Hello,

We hire out disinfection equipment to clinics, schools and offices. We want a self-driving robot that follows a mapped route indoors and fills each room with dry disinfectant fog. We expect to take 300 a year. They get loaded into vans daily, bumped into door frames and handled by people who never read instructions.

The fog must not wet paper or screens, so drops should stay under 10 micrometres. We need at least 2 litres an hour, released at least 1.1 m above the floor so that it clears desks and beds. One filling is 16 litres, and one charge should give 3 hours at full spray. The liquids are dilute hydrogen peroxide and hypochlorous acid. A leak must not reach the electronics, and the liquid must drain out without power within 15 minutes.

The robot must turn on the spot in a 750 mm aisle, climb ramps of 1 in 10, cross 8 mm door sills and drive at 0.25 m/s or more. It must stop before a stair edge. It may stand up to 1.5 m high, but for the van it has to come down to 800 mm without tools. Empty, it should weigh no more than 55 kg. A 100 N knock near its top must not break anything.

Between hires we want to exchange everything that carries disinfectant as one piece, in a quarter of an hour, weighing 25 kg at most when drained.

It must charge on our existing docks: two horizontal contact strips, 22 mm apart between centres, with their middle 130 mm above the floor, giving up to 8 A. The emergency stop must cut both drive and fog. Stop and key switch fit 22.3 mm holes to IEC 60947-5-1, as on our other equipment.

We assume that you have the usual machine, sheet-metal and welding shop with an electronics bench, and outside suppliers for casting, moulding, forming, printing, extrusion, rubber and coating.

Regards,
Fleet manager

---

**What the brief adds up to**

I allow 45.5 kg for the empty robot. Filled to the brim, the tank and the fog chamber add 22.5 kg, so the drive is sized for 68 kg. A ramp of 1 in 10 then takes 66 N, plus about 13 N of rolling resistance. The knock of 100 N at the top sizes the mast and whatever holds it.

**Making drops that stay dry**

A compressed-air nozzle needs a compressor on board and has fine orifices that residues can block. An ultrasonic disc under liquid has neither. At 1.7 MHz, capillary-wave theory gives drops of about 3 micrometres. I take a bought unit with four 20 mm discs, 115 W.

The discs need a steady depth of liquid. A float valve holds about 32 mm over them. A fan blows across the pool through an inlet whose sill stands some 54 mm above the liquid. A bent baffle parts the pool, so that braking doesn't throw it at the fan, and a sloping shield catches large drops.

**Where sixteen litres go**

A low tank would be steadier. But a plain tank between the suspension units could measure at most about 204 x 430 x 145 mm, or 12.7 litres, even with battery and boards thrown out, and it would need a pump. So the tank goes above the fog chamber. Its floor then lies 127 mm above the float valve's port, and liquid runs down without a pump, through a valve that shuts when power fails. The price is a high centre of gravity.

The fog rises through the middle of the tank, in a 90 mm pipe inside a passage 116 mm wide at its narrowest. That keeps the mast on the turning axis.

**Turning in a 750 mm aisle**

With driven wheels near the back, 145 mm behind the middle, the front corners would sweep a circle of about 790 mm. With the driven wheels on the centre line, this outline sweeps 551 mm. Four swivel casters stand in the corners.

Geared motors would need room inboard, where the battery leaves only 7 mm beside the suspension. So each 140 mm wheel holds its own direct-drive motor, rated 5 N m with a 12 N m peak. The ramp needs 79 N / 2 x 0.07 m = 2.8 N m per wheel.

**Keeping the driven wheels on the floor**

Fixed wheels among four casters would lose grip at every sill. Each wheel therefore rides on two hardened 12 mm shafts, with 12 mm of travel either way. Four springs give 60 N each. With the wheels' own weight the tyres bear about 300 N, and the casters keep the other third of the empty weight.

The wheel stands 56 mm outboard of its guides, and the bushes are 46 mm apart. Plain bushes at a friction of 0.2 would eat half the wheel's vertical force (2 x 0.2 x 56 / 46), so these are ball bushings.

At an 8 mm sill the front casters, carrying 184 N when brim-full, need a push of about 160 N. The tyres hold 240 N at a friction of 0.8, and the motors peak at 343 N.

**Seeing the room and the stairs**

A lidar on the deck would look over low furniture and stand in the mast's shadow. I leave a slot between chassis and sprayer and scan through it, 262 mm above the floor. Eight floor sensors sit outboard of the casters. From 0.3 m/s at 1 m/s² the robot stops in 45 mm, and driving straight ahead the front sensors lead the casters' contact by 74 mm.

**A mast that comes off by hand**

The mast is PVC pipe, 90 mm across. Extruded pipe is too coarse for O-rings, so its ends are machined. A threaded collar holds it down by a ring cemented to its foot, and a pin sets its direction. At the socket's mouth, 100 N on the head gives 54 N m and 2.6 MPa in the pipe. Two wide nozzles rise at 35 degrees.

**A wet end that lifts off**

Tank, chamber, body and mast stand on one aluminium plate. Four sockets under it drop over grooved dowels on the chassis, and a cone-point set screw in each draws it down. A floating connector mates by itself. Lifting the sprayer opens the key's circuit, so the robot switches off.

**Shells and vessels at 300 a year**

Injection moulds for parts this large would stand idle most of the year. The base shell is ABS, formed over a raised tool, so its walls lean in by 3 degrees to strip. The body is 1.5 mm aluminium sheet, rolled and welded, with frames welded in at top and foot; screwed down at both, it braces the two stainless side frames. Tank and chamber are rotationally moulded HDPE with 4 mm walls and spin-welded threaded bosses. Hood, trays and shield are PP, and the wet seals are EPDM. The chassis is two 3 mm steel plates on six posts.

**Leaks and emptying**

A tray lies under the wet joints above the sprayer's plate and drips into a pan on the chassis roof. A hose takes that to the floor, and a probe in the pan has the valve shut and the fog stopped. Tank and chamber each have a hose with a hand tap, which pulls out over a can.

**Power, stop and wiring**

The pack holds 25.9 V x 28 Ah = 725 Wh; at 190 W that is 3.8 hours. It slides out at the back on a drawer that also carries the charging contacts, which stay dead off the dock. The stop button's two contacts hold relays in series, so either one cuts drive and fog while the computer stays on. Motor leads leave through the hollow axles and hang in a loose bow for the suspension.

**Order of assembly and service**

Casters, posts and sprung wheel units go on the bottom plate, then the roof with its electronics, then base shell, liner and lidar. The sprayer is built and leak-tested aside, lowered on its dowels and locked through the slot. The mast goes in last. The atomizer comes out through a lid behind the switch panel, and the air filter behind a grille held by magnets.

**Check against the brief**

- Drops under 10 micrometres: about 3 at the discs by calculation; to be tested at the nozzles.
- 2 litres an hour: to be tested.
- Fog at 1.1 m or more: met, 1,300 mm at the mouths' lowest edge.
- 16 litres: met; the tank holds 19.4 to the brim.
- 3 hours: met by calculation, 3.8.
- Liquids: plastics, EPDM, silicone, ceramic and stainless steel in the wet path; to be tested by soaking. Hypochlorous acid pits aluminium, and can pit stainless steel too, so the flange on the fan, which condensate can reach, is PVC, like the mast.
- Leaks kept from the electronics: provided for; to be tested.
- Draining in 15 minutes: about 8 for 16 litres, estimated, once the switch panel's four screws are out, for the tank's tap lies behind it; to be tested.
- 750 mm aisle: met, with about 100 mm each side.
- Ramp: climbing is met, 2.8 of 5 N m. Standing there without power is missed, so it must park on the level. Each driven wheel needs a spring-applied brake that holds 3 N m without power and can be released by hand: at the 55 kg allowed, and brim-full, the ramp pulls with 76 N, which takes 76 N / 2 x 0.07 m = 2.7 N m. The brake's place has to be worked out, for the battery leaves only 7 mm beside the suspension.
- 8 mm sill: met by calculation; to be tested.
- 0.25 m/s: met, 0.3 at work.
- Stair edge: to be tested. Just after reversing, the casters still lead, and the margin falls to 38 mm while the robot gathers speed; a stop from 0.3 m/s would take 45. So until they have swung round, the controller keeps to 0.2 m/s, from which it stops in 20 mm. Nothing senses that swing, so the distance it takes has to be measured.
- Height: met, 1,307 mm; 721 mm with the mast off.
- 55 kg: met, 45.5 estimated.
- 100 N knock: the mast is far from its limit, at 2.6 MPa where PVC yields at about 45; the nozzles' welds and the top frame, at an estimated 113 MPa, are to be tested. The frame's sheet yields at about 190 MPa, but at only about 90 beside a weld, so the stress there has to be worked out first. Against a steady push of as much, the need is missed: a little over 50 N at the head can turn the empty robot over, and about 75 N the filled one. It must be pushed by its body. The mast's foot must fold to any side before the robot tips, on a ramp too, yet stay clear of the stop button behind it; the force has to be worked out, and the joint must still seal.
- Exchange of the wet end: about 19 kg drained, estimated; the quarter of an hour is to be tested. The catch pan stays on the chassis and needs wiping. Only leaks reach it: is wiping enough for the fleet manager?
- Docks: the fit is met, strips 22 mm apart, centred at 130 mm. Charging isn't shown: the pack needs 29.4 V, and the brief gives neither voltage nor polarity. What do the docks deliver, and which strip is positive?
- Stop and switches: met, 22.3 mm holes; the stop cuts both drive and fog.
- Mapped route: lidar and computer are provided; driving a route is to be tested.
- Vans, door frames and untrained hands: not shown. The model has no bumper, handles or lashing points; these have to be worked out before release, then tried with bumps and daily loading.

One more weak spot: only the control board's end of the sensor bus has surge protection. The fog board's plug J2 and the power board's J9, where the shell's sensors join, each need a suppressor array too.

**Tipping, rolling, stairs and handling**

The model that follows has neither the folding mast foot nor the wheel brakes. Both hold up its release, and so do the missing bumper, handles and lashing points, and the distance in which the casters swing round, until it is measured.

design.py (build123d, millimetres) builds the pieces and their assembly, and ends with product, the parts list, where each made piece names the folder of its shop programs. Its other words: bodies: what moves as one, the first standing still; joins: how the copies of a body hold; joints: a tree, each at 0 in the pose drawn; holds_by: the pair that keeps a setting, or hand, or load; stops: copies that meet at the end of a range; rolls: how it runs on the floor; springs: their two ends; cables: drawn only; order: each copy with the way it comes from, and how far; show: about six seconds of the product at work; comes_out: pulls right out; along: threaded on before the wire is fixed; carries: the load of its use; yearly: how many are made in a year; spec: the ratings, loads, sizes and flows of such a product; drives: what moves each axis; tools: tool points with their payload. Part 1 of 5:

FILE: design.py
"""Dry-fog disinfection robot: a differential-drive chassis under an ultrasonic fog unit with a mast and a V head.

The front is toward -y, the wheels turn about x, and the mast stands on the z axis. The robot's left is +x.
"""

import functools
import math

from build123d import *


# ---- Plan: a square with round corners and crowned sides. Every shell and plate is this outline, grown or shrunk.
BODY_W, BODY_D = 476, 452
CORNER, CROWN = 140, 1100
LAND = 4  # flat between two rolled radii

# ---- Heights above the floor
SKIRT_Z, TRIM_Z, TRIM_H = 25, 22, 8
BAND_Z, BAND_H = 276, 22
DECK_TOP, HEAD_Z = 694, 1217
PLATE_T = 3  # chassis plates, sprayer plate and top frame
CASTER_H, POST_L, SLOT_H = 82, 145, 44
FLOOR_TOP = CASTER_H + PLATE_T
ROOF_Z = FLOOR_TOP + POST_L
ROOF_TOP = ROOF_Z + PLATE_T
SPRAYER_Z = ROOF_TOP + SLOT_H
SPRAYER_TOP = SPRAYER_Z + PLATE_T

# ---- Screws: thread pitches, clearance holes, and the holes for self-clinching nuts and standoffs
PITCH = {3: 0.5, 4: 0.7, 5: 0.8, 6: 1.0}
CLEAR = {3: 3.4, 4: 4.5, 5: 5.5, 6: 6.6}
CLINCH = {3: 4.2, 4: 5.4, 5: 6.4}
STANDOFF_D, STANDOFF_L = 4.2, 12
WIDE_HOLE = 5  # for M4, in formed plastic
SUNK_HEAD = 2.24  # ISO 10642: head across, in diameters
LEAD_IN = 0.5
G_QUARTER, G_QUARTER_PITCH = 13.16, 1.337  # ISO 228 G1/4
G_HALF, G_HALF_PITCH = 20.96, 1.814  # ISO 228 G1/2

# ---- Base shell and lidar slot
BASE_GROW, BASE_DRAFT = 10, 3  # the shell shrinks onto its raised tool, and its walls lean in so that it strips
BASE_RIM_R = 12
BASE_WALL, BASE_OPENING = 3.5, -40
BASE_TOP = ROOF_TOP + BASE_WALL
SONAR_XS, SONAR_Z = (-96, -70, 70, 96), 133
SONAR_D, SLEEVE_D = 14, 16
SONAR_L, REAR_ANGLE, RECEIVER_Z = 20, 78, 165  # a sonar and a dock receiver look back from each rear corner
LINER_T, LINER_GROW = 2, -12
WAIST_W, WAIST_D, WAIST_R, WAIST_Y = 376, 272, 40, 42  # the liner's raised waist
WAIST_H, WAIST_DRAFT, WAIST_EDGE, WAIST_RIM = 37, 5, 3, 10
SHELL_SCREWS = [(k * x, y) for k in (-1, 1) for x, y in ((120, -191), (211, 0), (90, 195))]
LIDAR_Y, LIDAR_D, LIDAR_BASE_H, LIDAR_H = -145, 76, 17, 41
LIDAR_FLANGE, LIDAR_PITCH, LIDAR_PLAY = (78, 78, 3), 62, 2  # it is screwed down from above, and lifts out through the liner
LIDAR_SCREWS = [(i * LIDAR_PITCH / 2, LIDAR_Y + k * LIDAR_PITCH / 2) for i in (-1, 1) for k in (-1, 1)]
LIDAR_LEAD_Y, LIDAR_WAY_D, LIDAR_WAY_H, LIDAR_RECESS = -121, 14, 6, (20, 9)  # its lead rises through a sleeve that stands above any spill
HATCH_Z, HATCH_SIZE, HATCH_WINDOW, HATCH_GAP = 145, (212, 158), (198, 126), 0.5  # the battery slides out at the back, under the power board's plugs
HATCH_SCREW_X, HATCH_SCREW_RISE = 85, 71

# ---- Body, light band and deck
BODY_T, BAND_T, BAND_LAP, GLUE_GAP = 1.5, 3, 6, 0.1
BODY_Z = BAND_Z + BAND_H - BAND_LAP
SEAM = 0.4  # welded butt seam at the back
TAPE_T, BAND_SEAM = 0.6, 2  # foam tape and an open seam let the acrylic band grow more than the aluminium
GRILLE_Z, GRILLE_COLUMNS, GRILLE_ROWS = 395, 14, 5
GRILLE_PITCH, GRILLE_RISE, GRILLE_SLOT = 12, 18, (3.6, 26)
GRILLE_SIZE, GRILLE_GROW, JOINT = (178, 112), -BODY_T, 0.3  # the flush grille pulls off its magnets for the filter
MAGNET, MAGNET_PITCH = (6, 3), (171, 70)
GAUGE_AT, GAUGE_SLOT, GAUGE_PANE = (45, 573), (12, 116), (24, 130, 2)  # the tank's level shows in a window at the back, whose top is 16 litres
DECK_T, DECK_H, DECK_GROW, DECK_RIM_R, DECK_DRAFT = 3, 9, 3.5, 6, 3
DECK_GAP, DECK_FOAM_T, NECK_PLAY = 4, 6, 6
BODY_TOP = DECK_TOP - DECK_T - DECK_GAP
FRAME_TOP = BODY_TOP - PLATE_T
DECK_STUDS = [(x, y) for x in (-160, 160) for y in (-150, 150)] + [(x, 0) for x in (-190, 190)] + [(0, -203), (-45, 200), (45, 200)]
STUD_D, GROMMET_HOLE = 7, 11
PANEL_Z, PANEL_SIZE, PANEL_CORNER, PANEL_WINDOW = 396, (210, 192), 9, (186, 164)  # switch panel on the back; the chamber's lid and the tank's tap are reached behind it
PANEL_SCREWS = [(x, PANEL_Z + z) for x in (-95, 95) for z in (-89, 89)]
KEY_Z, SWITCH_HOLE, SWITCH_NUT = 345, 22.3, (22, 27, DECK_GAP)  # IEC 60947-5-1 cut-outs
STOP_Y, STOP_WAY_D = 197, 24  # the stop button stands free on the deck, and its nut bears on the top frame; behind the mast
HOOP_T, HOOP_GROW, HOOP_EAR_D, HOOP_NOTCH = 4, -12, 13, (458, 164)  # the bottom frame, which passes over tank and side frames
HOOP_POST_GROW, HOOP_POST_ANGLES, HOOP_POST_D = -9.5, (10, 70), 7.1  # two standoffs in each corner tie it to the sprayer plate

# ---- Mast and head
COLLAR_D, COLLAR_H = 137, 28
COLLAR_LIP, COLLAR_RELIEF = 4, 4
MAST_D = 90
MAST_WALL, FOOT_D, MAST_BORE = 4.3, 89, 83  # extruded pipe is too coarse for an O-ring, so its ends are machined to these diameters
HEAD_D, HEAD_BEVEL, HEAD_H = 104, 12, 35
NOZZLE_D, NOZZLE_WALL, NOZZLE_RISE, NOZZLE_MITRE = 28, 2, 35, 45
NOZZLE_Z, NOZZLE_FROM, NOZZLE_TO = 11, 16, 131  # the axes meet above the head's seat; ends along each axis
SPIGOT_L, SPIGOT_BORE, FUNNEL_Z, PLENUM_D, PLENUM_TOP = 30, 66, -16, 32, 15
HEAD_SCREW_Z, HEAD_THREAD = -6.5, 10  # a thumb screw at the back holds and clocks the head
SOCKET_D, SOCKET_PITCH, SOCKET_FLANGE_D, SOCKET_SCREW_R = 105, 2, 134, 59.5
SOCKET_UP, SOCKET_DOWN, SOCKET_SEAT, SOCKET_LEDGE = 26, 57, 27, 4  # from the top frame
SOCKET_RINGS, THREAD_RELIEF = (17, -11, -47), 1.5
PIPE_PLAY, PIPE_LEAD, CORD, RING_DEPTH, RING_WIDTH = 0.3, 1.2, 3, 2.6, 4  # grooves that squeeze the greased O-rings by 13%, and the pipes' lead-in
MAST_Z = BODY_TOP - SOCKET_SEAT
MAST_RING_D, MAST_RING_T = 100, 4  # the collar's lip holds the mast down by this ring
FOOT_L = DECK_TOP + COLLAR_H - COLLAR_LIP - 0.5 - MAST_Z
MAST_PIN, MAST_PIN_HOLE, MAST_NOTCH = (4, 10), 3.97, (4.4, 7)  # a pin in the socket clocks the mast

# ---- Chassis
FLOOR_GROW, ROOF_GROW = 1, -13
POST_D, SLOT_POST_D = 16, 18
POSTS = [(x, y) for x in (-180, 180) for y in (-100, 100)] + [(x, -172) for x in (-106, 106)]  # the board bracket slides out between the front two
SLOT_POSTS = [(x, y) for x in (-156, 156) for y in (-52, 80)]
CASTERS = [(x, y) for x in (-155, 155) for y in (-145, 145)]  # as far into the corners as their wheels can swing
CASTER_D, CASTER_TRAIL, CASTER_PITCH, CASTER_PLATE_T = 65, 18, 46, 2.5
FLOOR_SENSORS = [(k * x, y) for k in (-1, 1) for x, y in ((148, -201), (218, -124), (218, 124), (148, 201))]
FLOOR_SENSOR, FLOOR_SENSOR_Z, SENSOR_HOLE = (12, 45), 70, 12.5
CASTER_SCREWS = [(x + i * CASTER_PITCH / 2, y + k * CASTER_PITCH / 2) for x, y in CASTERS for i in (-1, 1) for k in (-1, 1)]

# ---- The sprayer lifts off the chassis in one piece: four sockets sit on the slot posts' dowels, and a floating connector mates between the plates
SEAT_SIZE, SEAT_NOSE, SEAT_CORNER, SEAT_BORE, SEAT_PITCH, SEAT_THREAD = (25, 42, 24), 15, 8, 12, 28, 11
SLOT_POST_L = SLOT_H - SEAT_SIZE[2]
DOWEL_D, DOWEL_L, DOWEL_TAPER, DOWEL_ROOT_D = 11.8, 21, (2.5, 5), 8
LOCK_Z, LOCK_L, LOCK_TIP, LOCK_DRAW = 10, 12, 1.5, 0.3  # a set screw's cone bears on the upper flank of the dowel's groove, and draws the socket down
KEY_WAY_D = 9  # in the liner's waist, for the set screws' key
SEAT_SCREWS = [(x, y + k * SEAT_PITCH / 2) for x, y in SLOT_POSTS for k in (-1, 1)]
COUPLER_AT, COUPLER, COUPLER_FLANGE, COUPLER_PITCH = (-163, 14), (16, 44), (20, 68, 3), 58  # beside the drip tray, and over no board
COUPLER_NOSE, COUPLER_LAP, COUPLER_TAILS = 29, 12, (7, 13)
COUPLER_WAYS = {"speaker": -16, "fog": -7, "stop": 1, "key": 8, "bus": 15}
COUPLER_SCREWS = [(COUPLER_AT[0], COUPLER_AT[1] + k * COUPLER_PITCH / 2) for k in (-1, 1)]

# ---- Suspension, drawn for the left side
# The four springs give 3 N/mm and 60 N each: the tyres bear 300 N, and the casters keep a third of the empty robot.
WHEEL_X, WHEEL_D, TRAVEL = 190, 140, 12
AXLE_Z = WHEEL_D / 2
GUIDE_X, GUIDE_Y, GUIDE_D, GUIDE_PLAY = 134, 52, 12, 0.02
BLOCK_T, BLOCK_SEAT, BLOCK_SIZE, BLOCK_NOTCH = 14, 7, (47, 134), (35, 74)
BLOCK_BACK, BLOCK_SCREW_X = 32, 112
CARRIER_T, CARRIER_H, CARRIER_W, CARRIER_TAB, CARRIER_TONGUE, CARRIER_REACH = 4, 50, 152, 48, 48, 40
BUSH_D, BUSH_L, BUSH_FLANGE, BUSH_PITCH, BUSH_SUNK, BUSH_SEAT = 21, 30, (27, 42, 6), 32, 4.1, 21.1  # LMH12UU; the wheel overhangs the guides, so they run on balls
STOP_WASHER_T, BUFFER_D, RUBBER_BORE = 3, 18, 11.6
SPRING_D, SPRING_WIRE, SPRING_COILS, SPRING_FREE = 28, 2.5, 8, 66
CARRIER_Z = FLOOR_TOP + BLOCK_T + STOP_WASHER_T + TRAVEL + BUSH_FLANGE[2]
SPRING_Z = CARRIER_Z + CARRIER_H
SPRING_L = ROOF_Z - BLOCK_T - SPRING_Z
BUSH_ZS = (CARRIER_Z, SPRING_Z - CARRIER_T)  # each flange lies under its tab
BUFFER_Z = BUSH_ZS[1] - BUSH_FLANGE[2] + BUSH_L + TRAVEL
BUFFER_L = ROOF_Z - BLOCK_T - BUFFER_Z
GUIDE_L = POST_L - 2 * (BLOCK_T - BLOCK_SEAT)
BLOCK_SCREWS = [(k * BLOCK_SCREW_X, k * y) for k in (1, -1) for y in (-GUIDE_Y, GUIDE_Y)]

# ---- Hub motor; places along the axle count outward from the wheel's middle
TYRE_W, TYRE_EDGE, DRUM_D, DRUM_LIP_D = 40, 5, 124, 130
DRUM_BORE, DRUM_FLOOR, DRUM_FACE, DRUM_NOSE = 110, 17.5, 22, 30
ROTOR_BORE, ROTOR_L, STATOR_D, STATOR_BORE, STATOR_L, STATOR_SHRINK = 99, 26, 98, 64, 22, 0.09
INNER_BEARING, OUTER_BEARING, SEAL = (20, 42, 12), (15, 32, 9), (25, 35, 5)  # 6004, 6002, DIN 3760
SHAFT_FIT, HOUSING_FIT, KEY_FIT = -0.01, 0.02, 0.02  # g6, N7, P9: the outer rings turn, so only they are tight
WAVE_T = 0.5  # a wave washer as fitted
AXLE_END, SLEEVE_END, AXLE_SHOULDER, AXLE_COLLAR, AXLE_SEAT = -58, -33, -32, -10, 4
AXLE_THREAD, AXLE_PITCH, AXLE_FLATS, AXLE_COLLAR_D, AXLE_SEAT_D, AXLE_PRESS = 14, 1.5, 12, 25, 18, 0.04
AXLE_BORE, AXLE_BORE_END, LEAD_HOLE, LEAD_CROSS, LEAD_ANGLE = 7.5, -11, 6, -14.5, 45
LEAD_SPOT_D, LEAD_SPOT_AT = 7, 13.5  # the spot face on which each lead hole's drill starts, and its place along the hole
MOTOR_LEAD, ENCODER_LEAD, POTTING_L = (4, 1.4), (2.5, -2.2), 10  # each lead's diameter, and its place in the bore
PHASE_AT = 0.4  # where the motor's lead leaves the stator's terminal
KEY_W, KEY_L, KEY_DEPTH, KEY_AT = 5, 10, 3, 10.5  # DIN 6885 A
COVER_T, COVER_BOSS_D, COVER_NOSE, COVER_SCREW_R, COVER_SCREWS = 4, 50, -29, 58.5, 6
ENCODER_SCREWS = [(x, -16) for x in (-16, 16)]
CARRIER_X = WHEEL_X + SLEEVE_END

# ---- Battery, electronics and charging contacts
BATTERY, BATTERY_LEAD = (190, 180, 76), (55, 140)
BRACKET_T, BRACKET_W, BRACKET_H, BRACKET_FOOT, BRACKET_Y = 2, 184, 122, 24, -142
BRACKET_SCREWS = [(x, BRACKET_Y + 13) for x in (-84, 84)]
DRAWER_T, DRAWER_W, DRAWER_NOSE, DRAWER_EARS = 2, 130, -116, (168, 24)  # its nose slides under two pins, and two thumb screws hold its ears
DRAWER_PINS, DRAWER_SCREWS = [(x, -104) for x in (-50, 50)], [(x, 198) for x in (-74, 74)]
PIN_D, PIN_L, PIN_SLOT = 7, 2.5, 7.4  # DIN 923 M5
DRAWER_TOP = FLOOR_TOP + DRAWER_T
PAD_T, PAD_SQUEEZE, STRAP_W, STRAP_T, STRAP_FOOT, STRAP_GAP = 6, 2, 80, 1.5, 24, 2  # the pack is gripped by the pads, and touches no metal
BATTERY_Z = DRAWER_TOP + PAD_T - PAD_SQUEEZE
STRAP_H = BATTERY[2] + 2 * (PAD_T - PAD_SQUEEZE)
STRAP_STUDS = [(x, y) for x in (-25, 25) for y in (-107, 107)]
BOARD_T, BOARD_Z, BOARD_EDGE = 1.6, 150, 5
LARGE_BOARD, SMALL_BOARD = (150, 110), (100, 70)
POWER_Y, DRIVER_Y = 145, -20  # power board and motor driver hang under the top plate, with their plugs toward the hatch
UNIT_Z, UNIT_PLATE, UNIT_PITCH, UNIT_FLANGE_T, PORT_H = 147, (150, 98), (140, 50), 3, 12
DRIVER_DEPTH, COMPUTER_DEPTH = 31, 42
DRIVER_PORTS = {"left motor": -52, "left encoder": -36, "CAN": 0, "power": 18, "right encoder": 36, "right motor": 52}
COMPUTER_PORTS = {"antenna": -52, "power": -36, "lidar": 0, "serial": 30, "speaker": 48}
PLUGS = {"XT60": (16, 8.2, 24), "XT30": (10.2, 5.2, 16), **{f"XH{ways}": (2.5 * ways + 2.4, 5.75, 10) for ways in (12, 6, 4, 3, 2)}}  # socket with its plug
POWER_SOCKETS = {"J1": ("XT60", -55, 43), "J2": ("XT60", 48, 46), "J3": ("XT30", 26, 47), "J4": ("XH2", -46, -48), "J5": ("XH12", 35, -48),
                 "J6": ("XT30", -30, 48), "J7": ("XH4", 65, 16), "J8": ("XH3", 65, 4), "J9": ("XH4", 65, 32), "J10": ("XH4", 65, -8), "J11": ("XH3", -64, -8)}
CONTROL_SOCKETS = {"J1": ("XH12", 22, 26), "J2": ("XH4", -30, 26), "J3": ("XH4", -10, 26), "J4": ("XH6", -30, -26), "J5": ("XH6", 30, -26)}
FOG_SOCKETS = {"J1": ("XT30", 28, 26), "J2": ("XH4", 42, 0), "J3": ("XT30", 10, 26), "J4": ("XH2", -30, 26),
               "J5": ("XH2", -12, 26), "J6": ("XH2", -30, -26), "J7": ("XH3", 26, -26), "J8": ("XH3", 2, -26)}
DOCK_Z, DOCK_Y, DOCK_BLOCK, DOCK_CORNER, DOCK_SCREW_X = 130, 224, (116, 50, 14), 6, 49
CONTACT, CONTACT_PITCH, CONTACT_SUNK, CONTACT_SCREW_X = (76, 14, 3), 22, 2, 28
TERMINAL_T, TERMINAL_X, TERMINAL_L, TERMINAL_WAY = 0.8, -7.5, 10, (22, 10)  # each terminal lies on the copper itself
ANTENNA_AT, SPEAKER_AT, SPEAKER_PITCH = (88, -20), (-166, -124), 42
SOUND_HOLE, SOUND_RING = 8, 13  # one hole under the speaker's middle, and six round it
SPEAKER_SCREWS = [(SPEAKER_AT[0] + k * SPEAKER_PITCH / 2, SPEAKER_AT[1] + k * SPEAKER_PITCH / 2) for k in (-1, 1)]

# ---- Upper frame
SPRAYER_GROW, FRAME_T, FRAME_X, FRAME_W, FRAME_FLANGE = -1.5, 3, 203, 160, 24
FRAME_FOOT_SCREWS = [(k * (FRAME_X - 13), y) for k in (1, -1) for y in (-66, 66)]
FRAME_TOP_SCREWS = [(k * (FRAME_X + 15.5), y) for k in (1, -1) for y in (-55, 55)]
SHELF_T, SHELF_FRONT, SHELF_BACK, SHELF_LIP_W, SHELF_LIP, SHELF_SIDE = 2, -174, 120, 320, 16, 26
SHELF_SCREW_Y, SHELF_SCREW_DROP, SHELF_WINDOW_D = 60, 16, 168
FOG_BOARD_Z, BOOST_Z, BOOST_PITCH = 432, 330, 90
TRAY_SIZE, TRAY_T, TRAY_DRAFT, TRAY_CORNER = (272, 392, 14), 2, 5, 40  # it lies under every wet joint above the sprayer plate
TRAY_SCREWS, SPOUT_AT, SPILL_HOLE = [(90, -50), (40, 152)], (116, 114), 13.5  # its spout drips into the catch pan
PAN_SIZE, PAN_AT, PAN_CORNER = (72, 98, 10), (102, 107), 14  # on the top plate, under that spout and the drain's seal, elbow and clamp
SPILL_AT, SPILL_END, PROBE_AT = (116, 92), 70, (116, 137)  # a hose leads what the pan catches to the floor, and a probe reports it
LED_GROW, LED_SECTION, LED_GAP = -14, (6, 10), 40

# ---- Fog chamber
ROTO_WALL = 4
CHAMBER_SIZE, CHAMBER_Y, CHAMBER_Z, CHAMBER_CORNER, CHAMBER_EDGE = (250, 270, 207), -30, 287, 16, 8
CHAMBER_MOUTH = (188, 208)
CHAMBER_TOP = CHAMBER_Z + CHAMBER_SIZE[2]
CHAMBER_FRONT, CHAMBER_BACK = CHAMBER_Y - CHAMBER_SIZE[1] / 2, CHAMBER_Y + CHAMBER_SIZE[1] / 2
RIVET_NUT_D, GASKET_GAP, GASKET_T = 6, 2, 3
HOOD_SCREWS = [(x, CHAMBER_Y + y) for x in (-106, 106) for y in (-80, 0, 80)] + [(0, CHAMBER_Y + y) for y in (-116, 116)]
HOOD_T, HOOD_SIZE, HOOD_FOOT_D, HOOD_TOP_D, HOOD_H, RISER_SUNK = 3, (240, 260), 146, 106, 37, 5
HOOD_Z = CHAMBER_TOP + GASKET_GAP
RISER_Z, RISER_TOP = HOOD_Z + HOOD_H - RISER_SUNK, MAST_Z - 2 * SOCKET_LEDGE
SHIELD_W, SHIELD_FRONT, SHIELD_FLAT, SHIELD_L, SHIELD_SLOPE = 176, -128, 30, 175, 20
FAN, FAN_DEPTH, FAN_PITCH, FAN_BORE, FAN_Z = 120, 32, 105, 114, 422
AIR_INLET, AIR_INLET_RISE = (96, 70), 14  # its sill stands 55 above the liquid
WEEP_D, WEEP_DROP, WEIR_H = 3, 54, 9  # a weir in the fan flange holds what gathers in the fan's bore, so that it runs back
BAFFLE_Y, BAFFLE_SIZE, BAFFLE_FOOT, BAFFLE_GAP = -62, (236, 129), (170, 28), 14  # the 96 mm pool before it climbs 43 at most in an emergency stop
BAFFLE_SCREWS = [(x, BAFFLE_Y - 19) for x in (-60, 60)]
FAN_SCREWS = [(x * FAN_PITCH / 2, z * FAN_PITCH / 2) for x in (-1, 1) for z in (-1, 1)]
FILTER_SIZE, FILTER_T, FILTER_SQUEEZE, FILTER_LEDGE, FILTER_DROP = (164, 102), 8, 1, 6, FAN_Z - GRILLE_Z
HOLDER_T, HOLDER_PLENUM, HOLDER_FLANGE, HOLDER_RAMP, GUARD_HOLE, GUARD_PITCH = 2, 3.5, (202, 136, 4.5), (5, 4.5), 8, 10
DUCT, DUCT_T, DUCT_FOAM_W, DUCT_FOAM_T, DUCT_GAP = 148, 1.5, 12, 10, 7  # the holder belongs to the shell and the fan to the chamber; the foam between them takes up 3 either way
LID_AT, LID_SIZE, LID_T, LID_OPENING = (-10, 412), (164, 132), 5, (130, 100)  # x and z in the back wall; the atomizer lifts out through it, for its discs to be changed
LID_SCREWS = [(x, z) for x in (-74, 0, 74) for z in (-58, 58)]
ATOMIZER, ATOMIZER_AT, CLIP_SCREW_Y = (85, 141, 28), (-10, 18), 45
CLIP_T, CLIP_W, CLIP_BASE, CLIP_PLAY, CLIP_CATCH, CLIP_FREE = 0.6, 30, (20, 110), 3, 4.6, 3
DISCS = [(x, y) for x in (-20, 20) for y in (-35, 35)]
FEED_X, FLOAT_Z = 92, 383  # the float keeps the liquid 32 above the discs
DRAIN_AT, DRAIN_WAY_D, DRAIN_FOAM_T = (88, 76), 30, 7  # flush with the chamber's floor
DRAIN_Z, TAP_AT = 254, (-70, 200)  # hose and tap are stowed in the back of the lidar slot, and pull out over a can
HOSE_CLIP_Y, HOSE_CLIP_EAR = 142, 16  # a clip takes that pull off the elbow
OVERFLOW_AT = (-90, 362)  # x and z in the chamber's front wall
BUNG_AT, BUNG_D = (-30, -34), 18  # in the lid; the atomizer's plug passes through its hole
INLINE_X, INLINE_D, INLINE_L, INLINE_RISE = -45, 14, 60, 11  # that plug is clipped to the shelf's rear lip
HOSE_BORE, HOSE_D, HOSE_BEND = 10, 14, 30
HOSE_NOTCH_Z = DRAIN_Z - HOSE_D / 2 - 1 - BASE_TOP  # in the liner's waist

# ---- Tank
SHELF_TOP = HOOD_Z + HOOD_T + SHELF_T
MOUNT_D, MOUNT_H, MOUNT_POCKET, TANK_MOUNTS = 20, 20, 15, [(x, y) for x in (-155, 155) for y in (-95, 95)]  # rubber buffers in pockets carry and locate the tank
TANK_Z = SHELF_TOP + MOUNT_H - MOUNT_POCKET
TANK_SIZE, TANK_CORNER, TANK_EDGE, TANK_STEP = (402, 410, 155), 110, 12, 6
PASSAGE_D, PASSAGE_DRAFT, PASSAGE_MOUTH_D, PASSAGE_FLARE, TANK_STEP_DS = 116, 3, 180, 48, (260, 170)  # the passage is narrowest at the mould's parting
TANK_TOP = TANK_Z + TANK_SIZE[2]
OUTLET_Y, OUTLET_HOLE, BOSS_L, BOSS_FLANGE_D, TANK_LEVEL_AT = 170, 20, 14, 34, (-76, 174)
TANK_DRAIN_AT, TANK_TAP_Z = (-112, TRAY_SCREWS[1][1]), 305  # the tank's own hose and hand tap lie over the tray, and pull out through the switch panel's window
TANK_PORTS = [(FEED_X, OUTLET_Y), TANK_LEVEL_AT, TANK_DRAIN_AT]
FILLER_Y, FILLER_D, FILLER_HOLE, FILLER_THREAD, FILLER_PITCH = 130, 76, 66, 56, 3
CAP_D, CAP_T, CAP_THREAD_L, CAP_RELIEF, CAP_GAP, VENT_D = 68, 10, 16, 5, 1.6, 2.5


# ================================================================ Outlines and sections

def polar(radius, angle, centre=(0, 0)):
    return centre[0] + radius * math.cos(math.radians(angle)), centre[1] + radius * math.sin(math.radians(angle))


def tan(angle):
    return math.tan(math.radians(angle))


def corners(size, inset=0):
    """The four corners of a centred rectangle."""
    return [(i * (size[0] / 2 - inset), k * (size[1] / 2 - inset)) for i in (-1, 1) for k in (-1, 1)]


def board_holes(size):
    """A hole in each corner; the large board has a fifth among its heavy plugs."""
    return corners(size, BOARD_EDGE) + [(0, size[1] / 2 - BOARD_EDGE)] * (size == LARGE_BOARD)


# The crowns' centres, the corner's centre that lies between them, and the angles at which the corner begins and ends
SIDE_CENTRE, BACK_CENTRE = (BODY_W / 2 - CROWN, 0), (0, BODY_D / 2 - CROWN)
CORNER_REACH = math.hypot(CROWN - CORNER, LAND)
CENTRE_LINE = math.degrees(math.atan2(BACK_CENTRE[1], -SIDE_CENTRE[0]))
CENTRE_SPREAD = math.degrees(math.acos(math.dist(SIDE_CENTRE, BACK_CENTRE) / 2 / CORNER_REACH))
LAND_SKEW = math.degrees(math.asin(LAND / CORNER_REACH))
CORNER_CENTRE = polar(CORNER_REACH, CENTRE_LINE + CENTRE_SPREAD, SIDE_CENTRE)
CORNER_FROM, CORNER_TO = CENTRE_LINE + CENTRE_SPREAD - LAND_SKEW, CENTRE_LINE + 180 - CENTRE_SPREAD + LAND_SKEW


def land(grow):
    """The ends of the flat between a side's crown and the corner."""
    return polar(CROWN + grow, CORNER_FROM, SIDE_CENTRE), polar(CORNER + grow, CORNER_FROM, CORNER_CENTRE)


def plan(grow, hollow=None):
    """The robot's outline, grown all round; with hollow, the ring down to that outline."""
    side, start = land(grow)
    end, back = polar(CORNER + grow, CORNER_TO, CORNER_CENTRE), polar(CROWN + grow, CORNER_TO, BACK_CENTRE)
    with BuildSketch() as outline:
        with BuildLine():
            Line(side, start)
            RadiusArc(start, end, -CORNER - grow)
            Line(end, back)
            mirror(about=Plane.XZ)
            mirror(about=Plane.YZ)
            for k in (1, -1):
                ThreePointArc((k * side[0], -side[1]), (k * (BODY_W / 2 + grow), 0), (k * side[0], side[1]))
                ThreePointArc((-back[0], k * back[1]), (0, k * (BODY_D / 2 + grow)), (back[0], k * back[1]))
        make_face()
        if hollow is not None:
            add(plan(hollow), mode=Mode.SUBTRACT)
    return outline.sketch


def on_crown(x, z, way, grow=0, lean=0):
    """A place on the front (way -1) or back (way 1) of the outline, with its z axis pointing out and its y axis up."""
    angle = math.asin(x / (CROWN + grow))
    out = Vector(math.sin(angle), way * math.cos(angle), tan(lean))
    return Plane((x, way * (BACK_CENTRE[1] + (CROWN + grow) * math.cos(angle)), z), x_dir=(-out.Y, out.X, 0), z_dir=out).location


def base_grow(z):
    """The base shell's wall leans in."""
    return BASE_GROW - (z - SKIRT_Z) * tan(BASE_DRAFT)


def on_base(x, z, way):
    """A place on the front or back of the base shell."""
    return on_crown(x, z, way, base_grow(z), BASE_DRAFT)


def on_corner(k, z):
    """A place on the base shell's left (k = 1) or right (k = -1) rear corner."""
    (x, y), (across, back) = polar(CORNER + base_grow(z), REAR_ANGLE, CORNER_CENTRE), polar(1, REAR_ANGLE)
    return Plane((k * x, y, z), x_dir=(-back, k * across, 0), z_dir=(k * across, back, tan(BASE_DRAFT))).location


def section(*points, plane=Plane.XZ):
    """A section through these corners; a third number chamfers a corner, or rounds it if it is negative."""
    with BuildSketch(plane) as shape:
        Polygon(*[p[:2] for p in points], align=None)
        for x, y, size in (p for p in points if len(p) == 3):
            corner = shape.vertices().sort_by_distance((x, y, 0))[0]
            chamfer(corner, size) if size > 0 else fillet(corner, -size)
    return shape.sketch


def ring(bore, outside, z0, z1):
    """The half section of a plain ring."""
    return section((bore / 2, z0), (outside / 2, z0), (outside / 2, z1), (bore / 2, z1))


def folded(points, thickness, radius, plane=Plane.XZ):
    """The section of bent sheet that lies to the left of the line through the points."""
    line = [Vector(*p) for p in points]
    ways = [(b - a).normalized() for a, b in zip(line, line[1:])]
    near, far = [], []
    for point, before, after in zip(line, [ways[0], *ways], [*ways, ways[-1]]):
        across = point + Vector(0, 0, 1).cross(before + after) * (thickness / (1 + before.dot(after)))
        turn = before.cross(after).Z
        radii = ([-radius - thickness], [-radius]) if turn > 0 else ([-radius], [-radius - thickness]) if turn < 0 else ([], [])
        near.append((point.X, point.Y, *radii[0]))
        far.append((across.X, across.Y, *radii[1]))
    return section(*near, *far[::-1], plane=plane)


def circles(diameter, places, plane=Plane.XY):
    with BuildSketch(plane) as holes:
        with Locations(*places):
            Circle(diameter / 2)
    return holes.sketch


def oblong(size, radius, at=(0, 0), plane=Plane.XY):
    with BuildSketch(plane) as shape:
        with Locations(at):
            RectangleRounded(size[0], size[1], radius)
    return shape.sketch


def hexagon(flats, plane=Plane.XY):
    with BuildSketch(plane) as shape:
        RegularPolygon(flats / 2, 6, major_radius=False)
    return shape.sketch


def tapped(d, depth):
    """The half section of a blind thread that opens at z = 0, with the tap drill's hole under it."""
    core, drilled = (d - PITCH[d]) / 2, depth + 3 * PITCH[d]
    return section((0, 0), (d / 2, 0), (d / 2, -depth), (core, -depth), (core, -drilled), (0, -drilled - core / tan(59)))


@functools.cache
def blind_thread(d, depth):
    with BuildPart() as hole:
        revolve(tapped(d, depth), Axis.Z)
    return hole.part


THROUGH = dict(amount=600, both=True, mode=Mode.SUBTRACT)
ON_FLOOR = (Align.CENTER, Align.CENTER, Align.MIN)
FLIP = Rot(180, 0, 0)
SIDES = (Rot(0, 0, 0), Rot(0, 0, 180))  # left and right; also back and front
SONARS = [on_base(x, SONAR_Z, -1) for x in SONAR_XS] + [on_corner(k, SONAR_Z) for k in (-1, 1)]
RECEIVERS = [on_corner(k, RECEIVER_Z) for k in (-1, 1)]
HATCH_SEAT, HATCH_CROWN = on_base(0, HATCH_Z, 1) * Pos(0, 0, HATCH_GAP), CROWN + base_grow(HATCH_Z) + HATCH_GAP
HATCH_FIXINGS = [on_base(x, HATCH_Z + z, 1) for x, z in corners((2 * HATCH_SCREW_X, 2 * HATCH_SCREW_RISE))]
PANEL_SEAT, PANEL_FIXINGS, KEY_SEAT = on_crown(0, PANEL_Z, 1), [on_crown(x, z, 1) for x, z in PANEL_SCREWS], on_crown(0, KEY_Z, 1)
HOOP_POSTS = [(i * x, k * y) for x, y in (polar(CORNER + HOOP_POST_GROW, angle, CORNER_CENTRE) for angle in HOOP_POST_ANGLES) for i, k in corners((2, 2))]
SEATS = [Pos(x, y, ROOF_TOP + SLOT_POST_L) * SIDES[x < 0] for x, y in SLOT_POSTS]  # each with its nose outward
KEY_WAYS = [Pos(0, 0, -BASE_TOP) * seat * Pos(WAIST_W / 2 - SLOT_POSTS[-1][0], 0, LOCK_Z) * Rot(0, 90, 0) for seat in SEATS]
HOSE_CLIP_STUD = (DRAIN_AT[0] - HOSE_CLIP_EAR, HOSE_CLIP_Y)
GRILLE_SEAT, GAUGE_SEAT = on_crown(0, GRILLE_Z, -1, GRILLE_GROW), on_crown(*GAUGE_AT, 1, -BODY_T)
MAGNETS = [on_crown(x, GRILLE_Z + z, -1, GRILLE_GROW) for x, z in corners(MAGNET_PITCH)]
NOZZLES = [side * Pos(0, 0, NOZZLE_Z) * Rot(0, 90 - NOZZLE_RISE, 0) for side in SIDES]
SOCKET_SCREWS = [polar(SOCKET_SCREW_R, 22.5 + 45 * k) for k in range(8)]
COVER_HOLES = [polar(COVER_SCREW_R, 360 * k / COVER_SCREWS) for k in range(COVER_SCREWS)]
CLIP_SCREWS = [(0, k * CLIP_SCREW_Y) for k in (-1, 1)]
FLOOR_SCREWS = [(ATOMIZER_AT[0] + x, ATOMIZER_AT[1] + y) for x, y in CLIP_SCREWS] + BAFFLE_SCREWS
CONTACT_SCREWS = corners((2 * CONTACT_SCREW_X, CONTACT_PITCH))
POWER_STANDOFFS, DRIVER_SCREWS = ([(x, middle + y) for x, y in holes] for middle, holes in ((POWER_Y, board_holes(LARGE_BOARD)), (DRIVER_Y, corners(UNIT_PITCH))))


# ================================================================ Shells

@functools.cache
def base_form(inset, below=0):
    """The base shell's outer face, or the face that far inside it."""
    with BuildPart() as form:
        foot = plan(BASE_GROW - inset + below * tan(BASE_DRAFT)).moved(Pos(0, 0, SKIRT_Z - below))
        extrude(foot, BASE_TOP - inset - SKIRT_Z + below, dir=(0, 0, 1), taper=BASE_DRAFT)
        fillet(form.edges().group_by(Axis.Z)[-1], BASE_RIM_R - inset)
    return form.part


def hatch_window():
    return oblong(HATCH_WINDOW, 6, (0, HATCH_Z), Plane.XZ.offset(-BODY_D / 2 - BASE_GROW))


def make_base_shell():
    with BuildPart() as shell:
        add(base_form(0))
        add(base_form(BASE_WALL, 5), mode=Mode.SUBTRACT)
        extrude(plan(BASE_OPENING), **THROUGH)
        extrude(circles(WIDE_HOLE, SHELL_SCREWS), **THROUGH)
        with Locations(*SONARS, *RECEIVERS):
            Cylinder(SLEEVE_D / 2, 4 * BASE_WALL, mode=Mode.SUBTRACT)
        extrude(hatch_window(), 20, mode=Mode.SUBTRACT)
        with Locations(*HATCH_FIXINGS):
            Cylinder(RIVET_NUT_D / 2, 4 * BASE_WALL, mode=Mode.SUBTRACT)
    return shell.part


def crowned_sheet(seat, radius, size, thickness=BODY_T):
    """Sheet that is curved to a crown, with the middle of its inner face on the seat."""
    with BuildPart() as sheet:
        with BuildSketch(Plane(seat * Pos(0, 0, -radius) * Rot(90, 0, 0))):
            Circle(radius + thickness)
            Circle(radius, mode=Mode.SUBTRACT)
        extrude(amount=size[1] / 2, both=True)
        extrude(oblong(size, PANEL_CORNER, plane=Plane(seat)), 10, both=True, mode=Mode.INTERSECT)
    return sheet.part


def crowned_panel(seat, radius, size, fixings):
    with BuildPart() as panel:
        add(crowned_sheet(seat, radius, size))
        with Locations(*fixings):
            Cylinder(CLEAR[4] / 2, 4 * BODY_T, mode=Mode.SUBTRACT)
    return panel.part


def dock_window(at=0, plane=Plane.XY):
    return oblong((DOCK_BLOCK[0] + 4, DOCK_BLOCK[1] + 4), DOCK_CORNER + 2, (at, DOCK_Z - HATCH_Z), plane)


def make_service_hatch():
    with BuildPart() as hatch:
        add(crowned_panel(HATCH_SEAT, HATCH_CROWN, HATCH_SIZE, HATCH_FIXINGS))
        extrude(dock_window(plane=Plane(HATCH_SEAT)), 10, both=True, mode=Mode.SUBTRACT)
    return hatch.part


@functools.cache
def liner_form(lift):
    """The underside of the slot liner as a solid, or the face that far above it."""
    with BuildPart() as form:
        extrude(oblong((BODY_W + 30, BODY_D + 30), 10, plane=Plane.XY.offset(lift)), -10)
        extrude(oblong((WAIST_W + 2 * lift, WAIST_D + 2 * lift), WAIST_R + lift, (0, WAIST_Y)), WAIST_H + lift, taper=WAIST_DRAFT)
        fillet(form.edges().group_by(Axis.Z)[-1], WAIST_EDGE + lift)
        fillet(form.faces().filter_by(Axis.Z).sort_by(Axis.Z)[1].inner_wires()[0].edges(), WAIST_EDGE + LINER_T - lift)
    return form.part


def waist_opening():
    return oblong((WAIST_W - 2 * WAIST_RIM, WAIST_D - 2 * WAIST_RIM), WAIST_R - WAIST_RIM, (0, WAIST_Y))


def hose_notch():
    return oblong((HOSE_D + 8, 36), 8, (DRAIN_AT[0], WAIST_Y + WAIST_D / 2 - 4), Plane.XY.offset(HOSE_NOTCH_Z))


def lidar_way():
    return oblong([s + 2 * LIDAR_PLAY for s in LIDAR_FLANGE], 6 + LIDAR_PLAY, (0, LIDAR_Y))


def make_slot_liner():
    with BuildPart() as liner:
        extrude(plan(LINER_GROW), WAIST_H + 2 * LINER_T, dir=(0, 0, 1))
        add(liner_form(LINER_T), mode=Mode.INTERSECT)
        add(liner_form(0), mode=Mode.SUBTRACT)
        extrude(waist_opening(), **THROUGH)
        extrude(hose_notch(), WAIST_H, mode=Mode.SUBTRACT)
        extrude(lidar_way(), **THROUGH)
        with Locations(*KEY_WAYS):
            Cylinder(KEY_WAY_D / 2, 6 * LINER_T, mode=Mode.SUBTRACT)
        extrude(circles(WIDE_HOLE, SHELL_SCREWS), **THROUGH)
    return liner.part


def grille_slots():
    """Rows of upright slots, from the grille's middle; every other row lies between its neighbours' slots."""
    places = []
    for row in range(GRILLE_ROWS):
        count = GRILLE_COLUMNS - row % 2
        places += [((k - (count - 1) / 2) * GRILLE_PITCH, (row - (GRILLE_ROWS - 1) / 2) * GRILLE_RISE) for k in range(count)]
    return places


def make_grille():
    with BuildPart() as grille:
        add(crowned_sheet(GRILLE_SEAT, CROWN + GRILLE_GROW, GRILLE_SIZE))
        with BuildSketch(*[on_crown(x, GRILLE_Z + z, -1, GRILLE_GROW) for x, z in grille_slots()]):
            SlotOverall(GRILLE_SLOT[1], GRILLE_SLOT[0], rotation=90)
        extrude(amount=2 * BODY_T, both=True, mode=Mode.SUBTRACT)
    return grille.part


def body_windows():
    """For the grille at the front; for the switch panel and the level gauge at the back"""
    return (oblong([s + 2 * JOINT for s in GRILLE_SIZE], PANEL_CORNER + JOINT, plane=Plane(GRILLE_SEAT)),
            oblong(PANEL_WINDOW, 20, plane=Plane(PANEL_SEAT)), oblong(GAUGE_SLOT, 4, plane=Plane(GAUGE_SEAT)))


def make_body_shell():
    with BuildPart() as shell:
        extrude(plan(0, -BODY_T).moved(Pos(0, 0, BODY_Z)), BODY_TOP - BODY_Z, dir=(0, 0, 1))
        for window in body_windows():
            extrude(window, 10, both=True, mode=Mode.SUBTRACT)
        with Locations(*PANEL_FIXINGS):
            Cylinder(CLINCH[4] / 2, 4 * BODY_T, mode=Mode.SUBTRACT)
        with Locations((0, BODY_D / 2, BODY_Z)):  # welded seam
            Box(SEAM, 10, BODY_TOP, align=ON_FLOOR, mode=Mode.SUBTRACT)
    return shell.part


def make_light_band():
    with BuildPart() as band:
        extrude(plan(TAPE_T + BAND_T, TAPE_T), BAND_H, dir=(0, 0, 1))
        with Locations((0, BODY_D / 2, 0)):
            Box(BAND_SEAM, 20, BAND_H, align=ON_FLOOR, mode=Mode.SUBTRACT)
    return band.part


def make_gauge_pane():
    with BuildPart() as pane:
        extrude(oblong(GAUGE_PANE, 4), GAUGE_PANE[2])
    return pane.part


def make_bottom_frame():  # welded into the foot of the body shell; screwed to the sprayer plate, it lets the shell brace the side frames
    with BuildPart() as frame:
        extrude(plan(-BODY_T - GLUE_GAP, HOOP_GROW), HOOP_T, dir=(0, 0, 1))
        extrude(circles(HOOP_EAR_D, HOOP_POSTS), HOOP_T)
        extrude(oblong(HOOP_NOTCH, 8), **THROUGH)
        extrude(circles(HOOP_POST_D, HOOP_POSTS), **THROUGH)
    return frame.part


def make_switch_panel():
    with BuildPart() as panel:
        add(crowned_panel(PANEL_SEAT, CROWN, PANEL_SIZE, PANEL_FIXINGS))
        with Locations(KEY_SEAT):
            Cylinder(SWITCH_HOLE / 2, 4 * BODY_T, mode=Mode.SUBTRACT)
    return panel.part


@functools.cache
def deck_form(inset, below=0):
    """The deck's outer face, or the face that far inside it; its top lies at z = 0."""
    with BuildPart() as form:
        foot = plan(DECK_GROW - inset + below * tan(DECK_DRAFT)).moved(Pos(0, 0, -DECK_H - below))
        extrude(foot, DECK_H + below - inset, dir=(0, 0, 1), taper=DECK_DRAFT)
        fillet(form.edges().group_by(Axis.Z)[-1], DECK_RIM_R - inset)
    return form.part


def make_deck():
    with BuildPart() as deck:
        add(deck_form(0))
        add(deck_form(DECK_T, 5), mode=Mode.SUBTRACT)
        extrude(circles(SOCKET_D + 1, [(0, 0)]), **THROUGH)
        extrude(circles(FILLER_D + NECK_PLAY, [(0, FILLER_Y)]), **THROUGH)  # behind the mast
        extrude(circles(SWITCH_HOLE, [(0, STOP_Y)]), **THROUGH)  # IEC 60947-5-1 cut-out behind the mast
    return deck.part


def make_deck_stud():  # bonded under the deck, it snaps into a grommet
    r = STUD_D / 2
    with BuildPart() as stud:
        revolve(section((0, 0), (9, 0), (9, -2), (r, -2), (r, -9), (r + 0.6, -10), (r + 0.6, -11), (r - 1, -15), (0, -15)), Axis.Z)
    return stud.part


def make_deck_gasket():
    with BuildPart() as gasket:
        extrude(plan(-3, -13), DECK_FOAM_T, dir=(0, 0, 1))
    return gasket.part


def make_neck_gasket():  # it hugs the filler neck under the deck, and keeps spills out
    return pipe(FILLER_D + 24, 14, DECK_FOAM_T)


# ================================================================ Mast and head

def make_collar():
    r, thread, lip = COLLAR_D / 2, SOCKET_D / 2, COLLAR_H - COLLAR_LIP
    with BuildPart() as collar:
        revolve(section((thread, 0), (r, 0, 1), (r, COLLAR_H, -2), (MAST_D / 2 + 0.5, COLLAR_H, 1), (MAST_D / 2 + 0.5, lip),
                        (thread + 0.5, lip), (thread + 0.5, lip - COLLAR_RELIEF), (thread, lip - COLLAR_RELIEF)), Axis.Z)  # thread and its relief
    return collar.part


MAST_PIN_SEAT = Pos(0, SOCKET_D / 2, MAST_PIN[0] - SOCKET_SEAT) * Rot(-90, 0, 0)


def make_outlet_socket():  # takes the mast from above and the riser from below
    r, bore, ledge, flange = SOCKET_D / 2, (FOOT_D + PIPE_PLAY) / 2, MAST_D / 2 - MAST_WALL, SOCKET_FLANGE_D / 2
    with BuildPart() as socket:
        revolve(section((bore, -SOCKET_DOWN, 1.5), (r, -SOCKET_DOWN, 1), (r, 0), (flange, 0), (flange, DECK_GAP),
                        (r - THREAD_RELIEF, DECK_GAP), (r - THREAD_RELIEF, DECK_GAP + DECK_T), (r, DECK_GAP + DECK_T), (r, SOCKET_UP, 1.5),
                        (bore, SOCKET_UP, 1.5), (bore, -SOCKET_SEAT), (ledge, -SOCKET_SEAT), (ledge, -SOCKET_SEAT - SOCKET_LEDGE), (bore, -SOCKET_SEAT - SOCKET_LEDGE)), Axis.Z)
        for z in SOCKET_RINGS:
            revolve(ring(FOOT_D, FOOT_D + 2 * RING_DEPTH, z - RING_WIDTH / 2, z + RING_WIDTH / 2), Axis.Z, mode=Mode.SUBTRACT)
        with Locations(MAST_PIN_SEAT):
            Cylinder(MAST_PIN_HOLE / 2, 2 * MAST_PIN[1], mode=Mode.SUBTRACT)
        with Locations(*[(x, y, DECK_GAP) for x, y in SOCKET_SCREWS]):
            CounterSinkHole(CLEAR[4] / 2, 4 * SUNK_HEAD / 2, DECK_GAP, 90)
    return socket.part


def pipe(outside, wall, length):
    with BuildPart() as tube:
        revolve(ring(outside - 2 * wall, outside, 0, length), Axis.Z)
    return tube.part

def mast_notch():
    return oblong((MAST_NOTCH[0], 14), 2, (0, FOOT_D / 2 - 2))


MAST_SCREW_SEAT = Pos(0, MAST_D / 2, HEAD_Z - MAST_Z + HEAD_SCREW_Z) * Rot(-90, 0, 0)


def make_mast():
    r, bore, foot, seat, top = MAST_D / 2, MAST_D / 2 - MAST_WALL, FOOT_D / 2, MAST_BORE / 2, HEAD_Z - MAST_Z
    with BuildPart() as mast:
        revolve(section((bore, 0), (foot, 0, PIPE_LEAD), (foot, FOOT_L), (r, FOOT_L), (r, top),
                        (seat, top, PIPE_LEAD), (seat, top - SPIGOT_L - 1), (bore, top - SPIGOT_L - 1)), Axis.Z)  # machined ends
        extrude(mast_notch(), MAST_NOTCH[1], mode=Mode.SUBTRACT)
        with Locations(MAST_SCREW_SEAT):
            Cylinder(CLEAR[4] / 2, 3 * MAST_WALL, mode=Mode.SUBTRACT)
    return mast.part


def make_mast_ring():  # solvent-cemented on the mast's foot
    return pipe(MAST_RING_D, (MAST_RING_D - FOOT_D) / 2 - GLUE_GAP, MAST_RING_T)


def head_section():
    """The head cap as it leaves the lathe: dome, bevel and the spigot with its O-ring groove."""
    r, spigot, root = HEAD_D / 2, (MAST_BORE - PIPE_PLAY) / 2, MAST_BORE / 2 - RING_DEPTH
    groove = -SPIGOT_L / 2
    return section((0, HEAD_H), (8, HEAD_H, -30), (r, HEAD_H - 12, -7), (r, HEAD_BEVEL, -4), (MAST_D / 2 + 0.5, 0), (spigot, 0),
                   (spigot, groove + RING_WIDTH / 2), (root, groove + RING_WIDTH / 2), (root, groove - RING_WIDTH / 2), (spigot, groove - RING_WIDTH / 2),
                   (spigot, -SPIGOT_L, 1.5), (SPIGOT_BORE / 2, -SPIGOT_L), (SPIGOT_BORE / 2, FUNNEL_Z), (PLENUM_D / 2, NOZZLE_Z - 6), (PLENUM_D / 2, PLENUM_TOP), (0, PLENUM_TOP))


HEAD_SCREW_SEAT = Pos(0, (MAST_BORE - PIPE_PLAY) / 2, HEAD_SCREW_Z) * Rot(-90, 0, 0)


def make_head_cap():
    with BuildPart() as cap:
        revolve(head_section(), Axis.Z)
        with Locations(*[place * Pos(0, 0, NOZZLE_FROM) for place in NOZZLES]):  # seats for the nozzles
            Cylinder((NOZZLE_D + GLUE_GAP) / 2, HEAD_D, align=ON_FLOOR, mode=Mode.SUBTRACT)
        with Locations(*NOZZLES):  # fog passages
            Cylinder(NOZZLE_D / 2 - NOZZLE_WALL, HEAD_D, align=ON_FLOOR, mode=Mode.SUBTRACT)
        with Locations(HEAD_SCREW_SEAT):
            add(blind_thread(4, HEAD_THREAD), mode=Mode.SUBTRACT)
    return cap.part


def make_nozzle():
    with BuildPart() as nozzle:
        revolve(ring(NOZZLE_D - 2 * NOZZLE_WALL, NOZZLE_D, NOZZLE_FROM, NOZZLE_TO + NOZZLE_D), Axis.Z)
        split(bisect_by=Plane((0, 0, NOZZLE_TO), z_dir=(-tan(NOZZLE_MITRE), 0, 1)), keep=Keep.BOTTOM)
    return nozzle.part


# ================================================================ Chassis

def make_bottom_plate():
    with BuildPart() as plate:
        with BuildSketch() as outline:
            add(plan(FLOOR_GROW))
            for side in SIDES:  # each wheel, and beside it the carrier's tongue with the axle nut and the leads
                add(section((114, -27, -8), (161, -27, -5), (161, -77, -8), (225, -77, -8), (225, 77, -8), (161, 77, -8), (161, 27, -5), (114, 27, -8), plane=Plane.XY).moved(side), mode=Mode.SUBTRACT)
        extrude(outline.sketch, PLATE_T, dir=(0, 0, 1))
        extrude(circles(CLINCH[5], CASTER_SCREWS), **THROUGH)
        extrude(circles(CLEAR[6], POSTS), **THROUGH)
        extrude(circles(CLEAR[5], BLOCK_SCREWS), **THROUGH)
        extrude(circles(CLEAR[4], BRACKET_SCREWS), **THROUGH)
        extrude(circles(CLINCH[4], DRAWER_SCREWS), **THROUGH)
        extrude(circles(5, DRAWER_PINS), **THROUGH)  # tapped M5
        extrude(circles(SENSOR_HOLE, FLOOR_SENSORS), **THROUGH)
        extrude(circles(16, [(k * HATCH_SCREW_X, BODY_D / 2 - 3) for k in (-1, 1)]), **THROUGH)  # the hatch's lower nuts pass as the shell is lifted
        extrude(circles(HOSE_D + 2, [SPILL_AT]), **THROUGH)
    return plate.part


def coupler_window():
    return oblong([s + 0.6 for s in COUPLER], 2, COUPLER_AT)


def make_top_plate():
    """The roof of the electrical bay."""
    with BuildPart() as plate:
        extrude(plan(ROOF_GROW), PLATE_T, dir=(0, 0, 1))
        for k in (-1, 1):  # the sensors' tails pass, so that the base shell goes on ready wired
            extrude(oblong((52, 36), 8, (k * 83, -213)), **THROUGH)
            extrude(oblong((28, 36), 8, (k * 120, 208)), **THROUGH)
        extrude(coupler_window(), **THROUGH)
        extrude(circles(SPILL_HOLE, [SPILL_AT]), **THROUGH)
        extrude(circles(SENSOR_HOLE, [PROBE_AT, ANTENNA_AT]), **THROUGH)
        extrude(circles(LIDAR_WAY_D, [(0, LIDAR_LEAD_Y)]), **THROUGH)
        extrude(circles(CLEAR[6], POSTS + SLOT_POSTS), **THROUGH)
        extrude(circles(CLEAR[5], BLOCK_SCREWS), **THROUGH)
        extrude(circles(CLINCH[3], LIDAR_SCREWS + COUPLER_SCREWS), **THROUGH)
        extrude(circles(CLINCH[4], SHELL_SCREWS + DRIVER_SCREWS), **THROUGH)
        extrude(circles(STANDOFF_D, POWER_STANDOFFS), **THROUGH)
    return plate.part


POST_THREAD, GUIDE_THREAD = 15, 12


def rod(diameter, length, thread, depth):
    """A round bar with a thread in each end."""
    with BuildPart() as bar:
        revolve(section((0, 0), (diameter / 2, 0, LEAD_IN), (diameter / 2, length, LEAD_IN), (0, length)), Axis.Z)
        with Locations(Pos(0, 0, length), FLIP):
            add(blind_thread(thread, depth), mode=Mode.SUBTRACT)
    return bar.part


def make_chassis_post():
    return rod(POST_D, POST_L, 6, POST_THREAD)


def make_slot_post():
    """Its top is the dowel that finds the post socket, with a V groove for the set screw."""
    r, dowel, root, top = SLOT_POST_D / 2, DOWEL_D / 2, DOWEL_ROOT_D / 2, SLOT_POST_L + DOWEL_L
    groove, floor = SLOT_POST_L + LOCK_Z - LOCK_DRAW, LOCK_TIP / 2
    rim = floor + dowel - root
    with BuildPart() as post:
        revolve(section((0, 0), (r, 0, LEAD_IN), (r, SLOT_POST_L, LEAD_IN), (dowel, SLOT_POST_L), (dowel, groove - rim), (root, groove - floor), (root, groove + floor), (dowel, groove + rim),
                        (dowel, top - DOWEL_TAPER[1]), (dowel - DOWEL_TAPER[0], top), (0, top)), Axis.Z)
        with Locations(FLIP):
            add(blind_thread(6, POST_THREAD), mode=Mode.SUBTRACT)
    return post.part


SEAT_THREADS, LOCK_SEAT = [(0, k * SEAT_PITCH / 2) for k in (-1, 1)], Pos(SEAT_NOSE, 0, LOCK_Z) * Rot(0, 90, 0)


def seat_outline():
    return oblong(SEAT_SIZE, SEAT_CORNER, (SEAT_NOSE - SEAT_SIZE[0] / 2, 0))


def make_post_socket():
    """Screwed under the sprayer plate, it stands on a slot post's shoulder; the set screw runs in its nose."""
    with BuildPart() as block:
        extrude(seat_outline(), SEAT_SIZE[2])
        with Locations(FLIP):
            CounterSinkHole(SEAT_BORE / 2, SEAT_BORE / 2 + 2 * LEAD_IN, SEAT_SIZE[2], 90)
        with Locations(*[(x, y, SEAT_SIZE[2]) for x, y in SEAT_THREADS]):
            add(blind_thread(5, SEAT_THREAD), mode=Mode.SUBTRACT)
        with Locations(LOCK_SEAT):  # tapped M6
            Hole(3, SEAT_NOSE)
    return block.part


# ================================================================ Suspension

def make_guide():
    return rod(GUIDE_D - GUIDE_PLAY, GUIDE_L, 5, GUIDE_THREAD)


GUIDES = [(0, -GUIDE_Y), (0, GUIDE_Y)]
BLOCK_THREADS = [(BLOCK_SCREW_X - GUIDE_X, y) for _, y in GUIDES]
BUSH_SEATS, BUSH_SCREWS = [(GUIDE_X - CARRIER_X, y) for _, y in GUIDES], [(0, k * BUSH_PITCH / 2) for k in (-1, 1)]
TAB_HOLES = [(x, y + dy) for x, y in BUSH_SEATS for _, dy in BUSH_SCREWS]


def block_outline():
    """A bar with an ear for each guide; the axle nut and the leads pass between the ears."""
    back, front, end, notch = -BLOCK_BACK, BLOCK_SIZE[0] - BLOCK_BACK, BLOCK_SIZE[1] / 2, BLOCK_NOTCH[1] / 2
    half = [(back, end, -6), (front, end, -8), (front, notch, -8), (front - BLOCK_NOTCH[0], notch, -8)]
    return section(*half, *[(x, -y, r) for x, y, r in half[::-1]], plane=Plane.XY)


def make_end_block():
    with BuildPart() as block:
        extrude(block_outline(), BLOCK_T, dir=(0, 0, 1))
        with Locations(*[(x, y, BLOCK_T) for x, y in GUIDES]):
            CounterSinkHole(GUIDE_D / 2, GUIDE_D / 2 + LEAD_IN, BLOCK_SEAT, 90)
        with Locations(*[Pos(x, y, 0) * FLIP for x, y in GUIDES]):
            CounterSinkHole(CLEAR[5] / 2, 5 * SUNK_HEAD / 2 + 0.2, BLOCK_T, 90)
        extrude(circles(5, BLOCK_THREADS), **THROUGH)  # tapped M5
    return block.part


def make_carrier():
    """A web with two tabs at the top and two at the bottom for the bushes; its tongue hangs down to the axle, which lies at the origin and drops out through a slot."""
    low, high, inner = CARRIER_Z - AXLE_Z, SPRING_Z - AXLE_Z, CARRIER_W / 2 - CARRIER_TAB
    with BuildPart() as carrier:
        extrude(folded([(-CARRIER_REACH, low), (0, low), (0, high), (-CARRIER_REACH, high)], CARRIER_T, CARRIER_T), CARRIER_W / 2, both=True)
        extrude(oblong((2 * CARRIER_REACH, CARRIER_W), 8), high, mode=Mode.INTERSECT)
        for z in (low, high):
            extrude(oblong((2 * inner, 6.5 * CARRIER_T), 2, (0, z), Plane.YZ), **THROUGH)
        with BuildSketch(Plane.YZ):
            with Locations((0, low + 4 * CARRIER_T)):
                Rectangle(CARRIER_TONGUE, low + 4 * CARRIER_T, align=(Align.CENTER, Align.MAX))
            Circle(CARRIER_TONGUE / 2)
        extrude(amount=-CARRIER_T)
        with BuildSketch(Plane.YZ):
            Circle(AXLE_THREAD / 2 + 0.15)
            Rectangle(AXLE_THREAD, CARRIER_TONGUE, align=(Align.CENTER, Align.MAX))
            Rectangle(AXLE_FLATS + 0.3, 2 * CARRIER_TONGUE, mode=Mode.INTERSECT)
        extrude(**THROUGH)
        extrude(circles(BUSH_SEAT, BUSH_SEATS), **THROUGH)
        extrude(circles(4, TAB_HOLES), **THROUGH)  # tapped M4 in the upper tabs
        extrude(circles(CLEAR[5], TAB_HOLES), low + CARRIER_T, mode=Mode.SUBTRACT)  # the driver passes through the lower tabs
    return carrier.part


def make_spring():
    return pipe(SPRING_D, SPRING_WIRE, SPRING_L)


def make_stop_washer():
    return pipe(SPRING_D, (SPRING_D - RUBBER_BORE) / 2, STOP_WASHER_T)


def make_buffer():
    return pipe(BUFFER_D, (BUFFER_D - RUBBER_BORE) / 2, BUFFER_L)


# ================================================================ Hub motor

AXLE_STEP, AXLE_TIP = DRUM_FLOOR - WAVE_T, DRUM_FLOOR + OUTER_BEARING[2] - 0.5  # a wave washer on the step takes up the bearings' end float
LEAD_HOLES = [Pos(0, 0, LEAD_CROSS) * Rot(k * LEAD_ANGLE, 0, 0) for k in (-1, 1)]
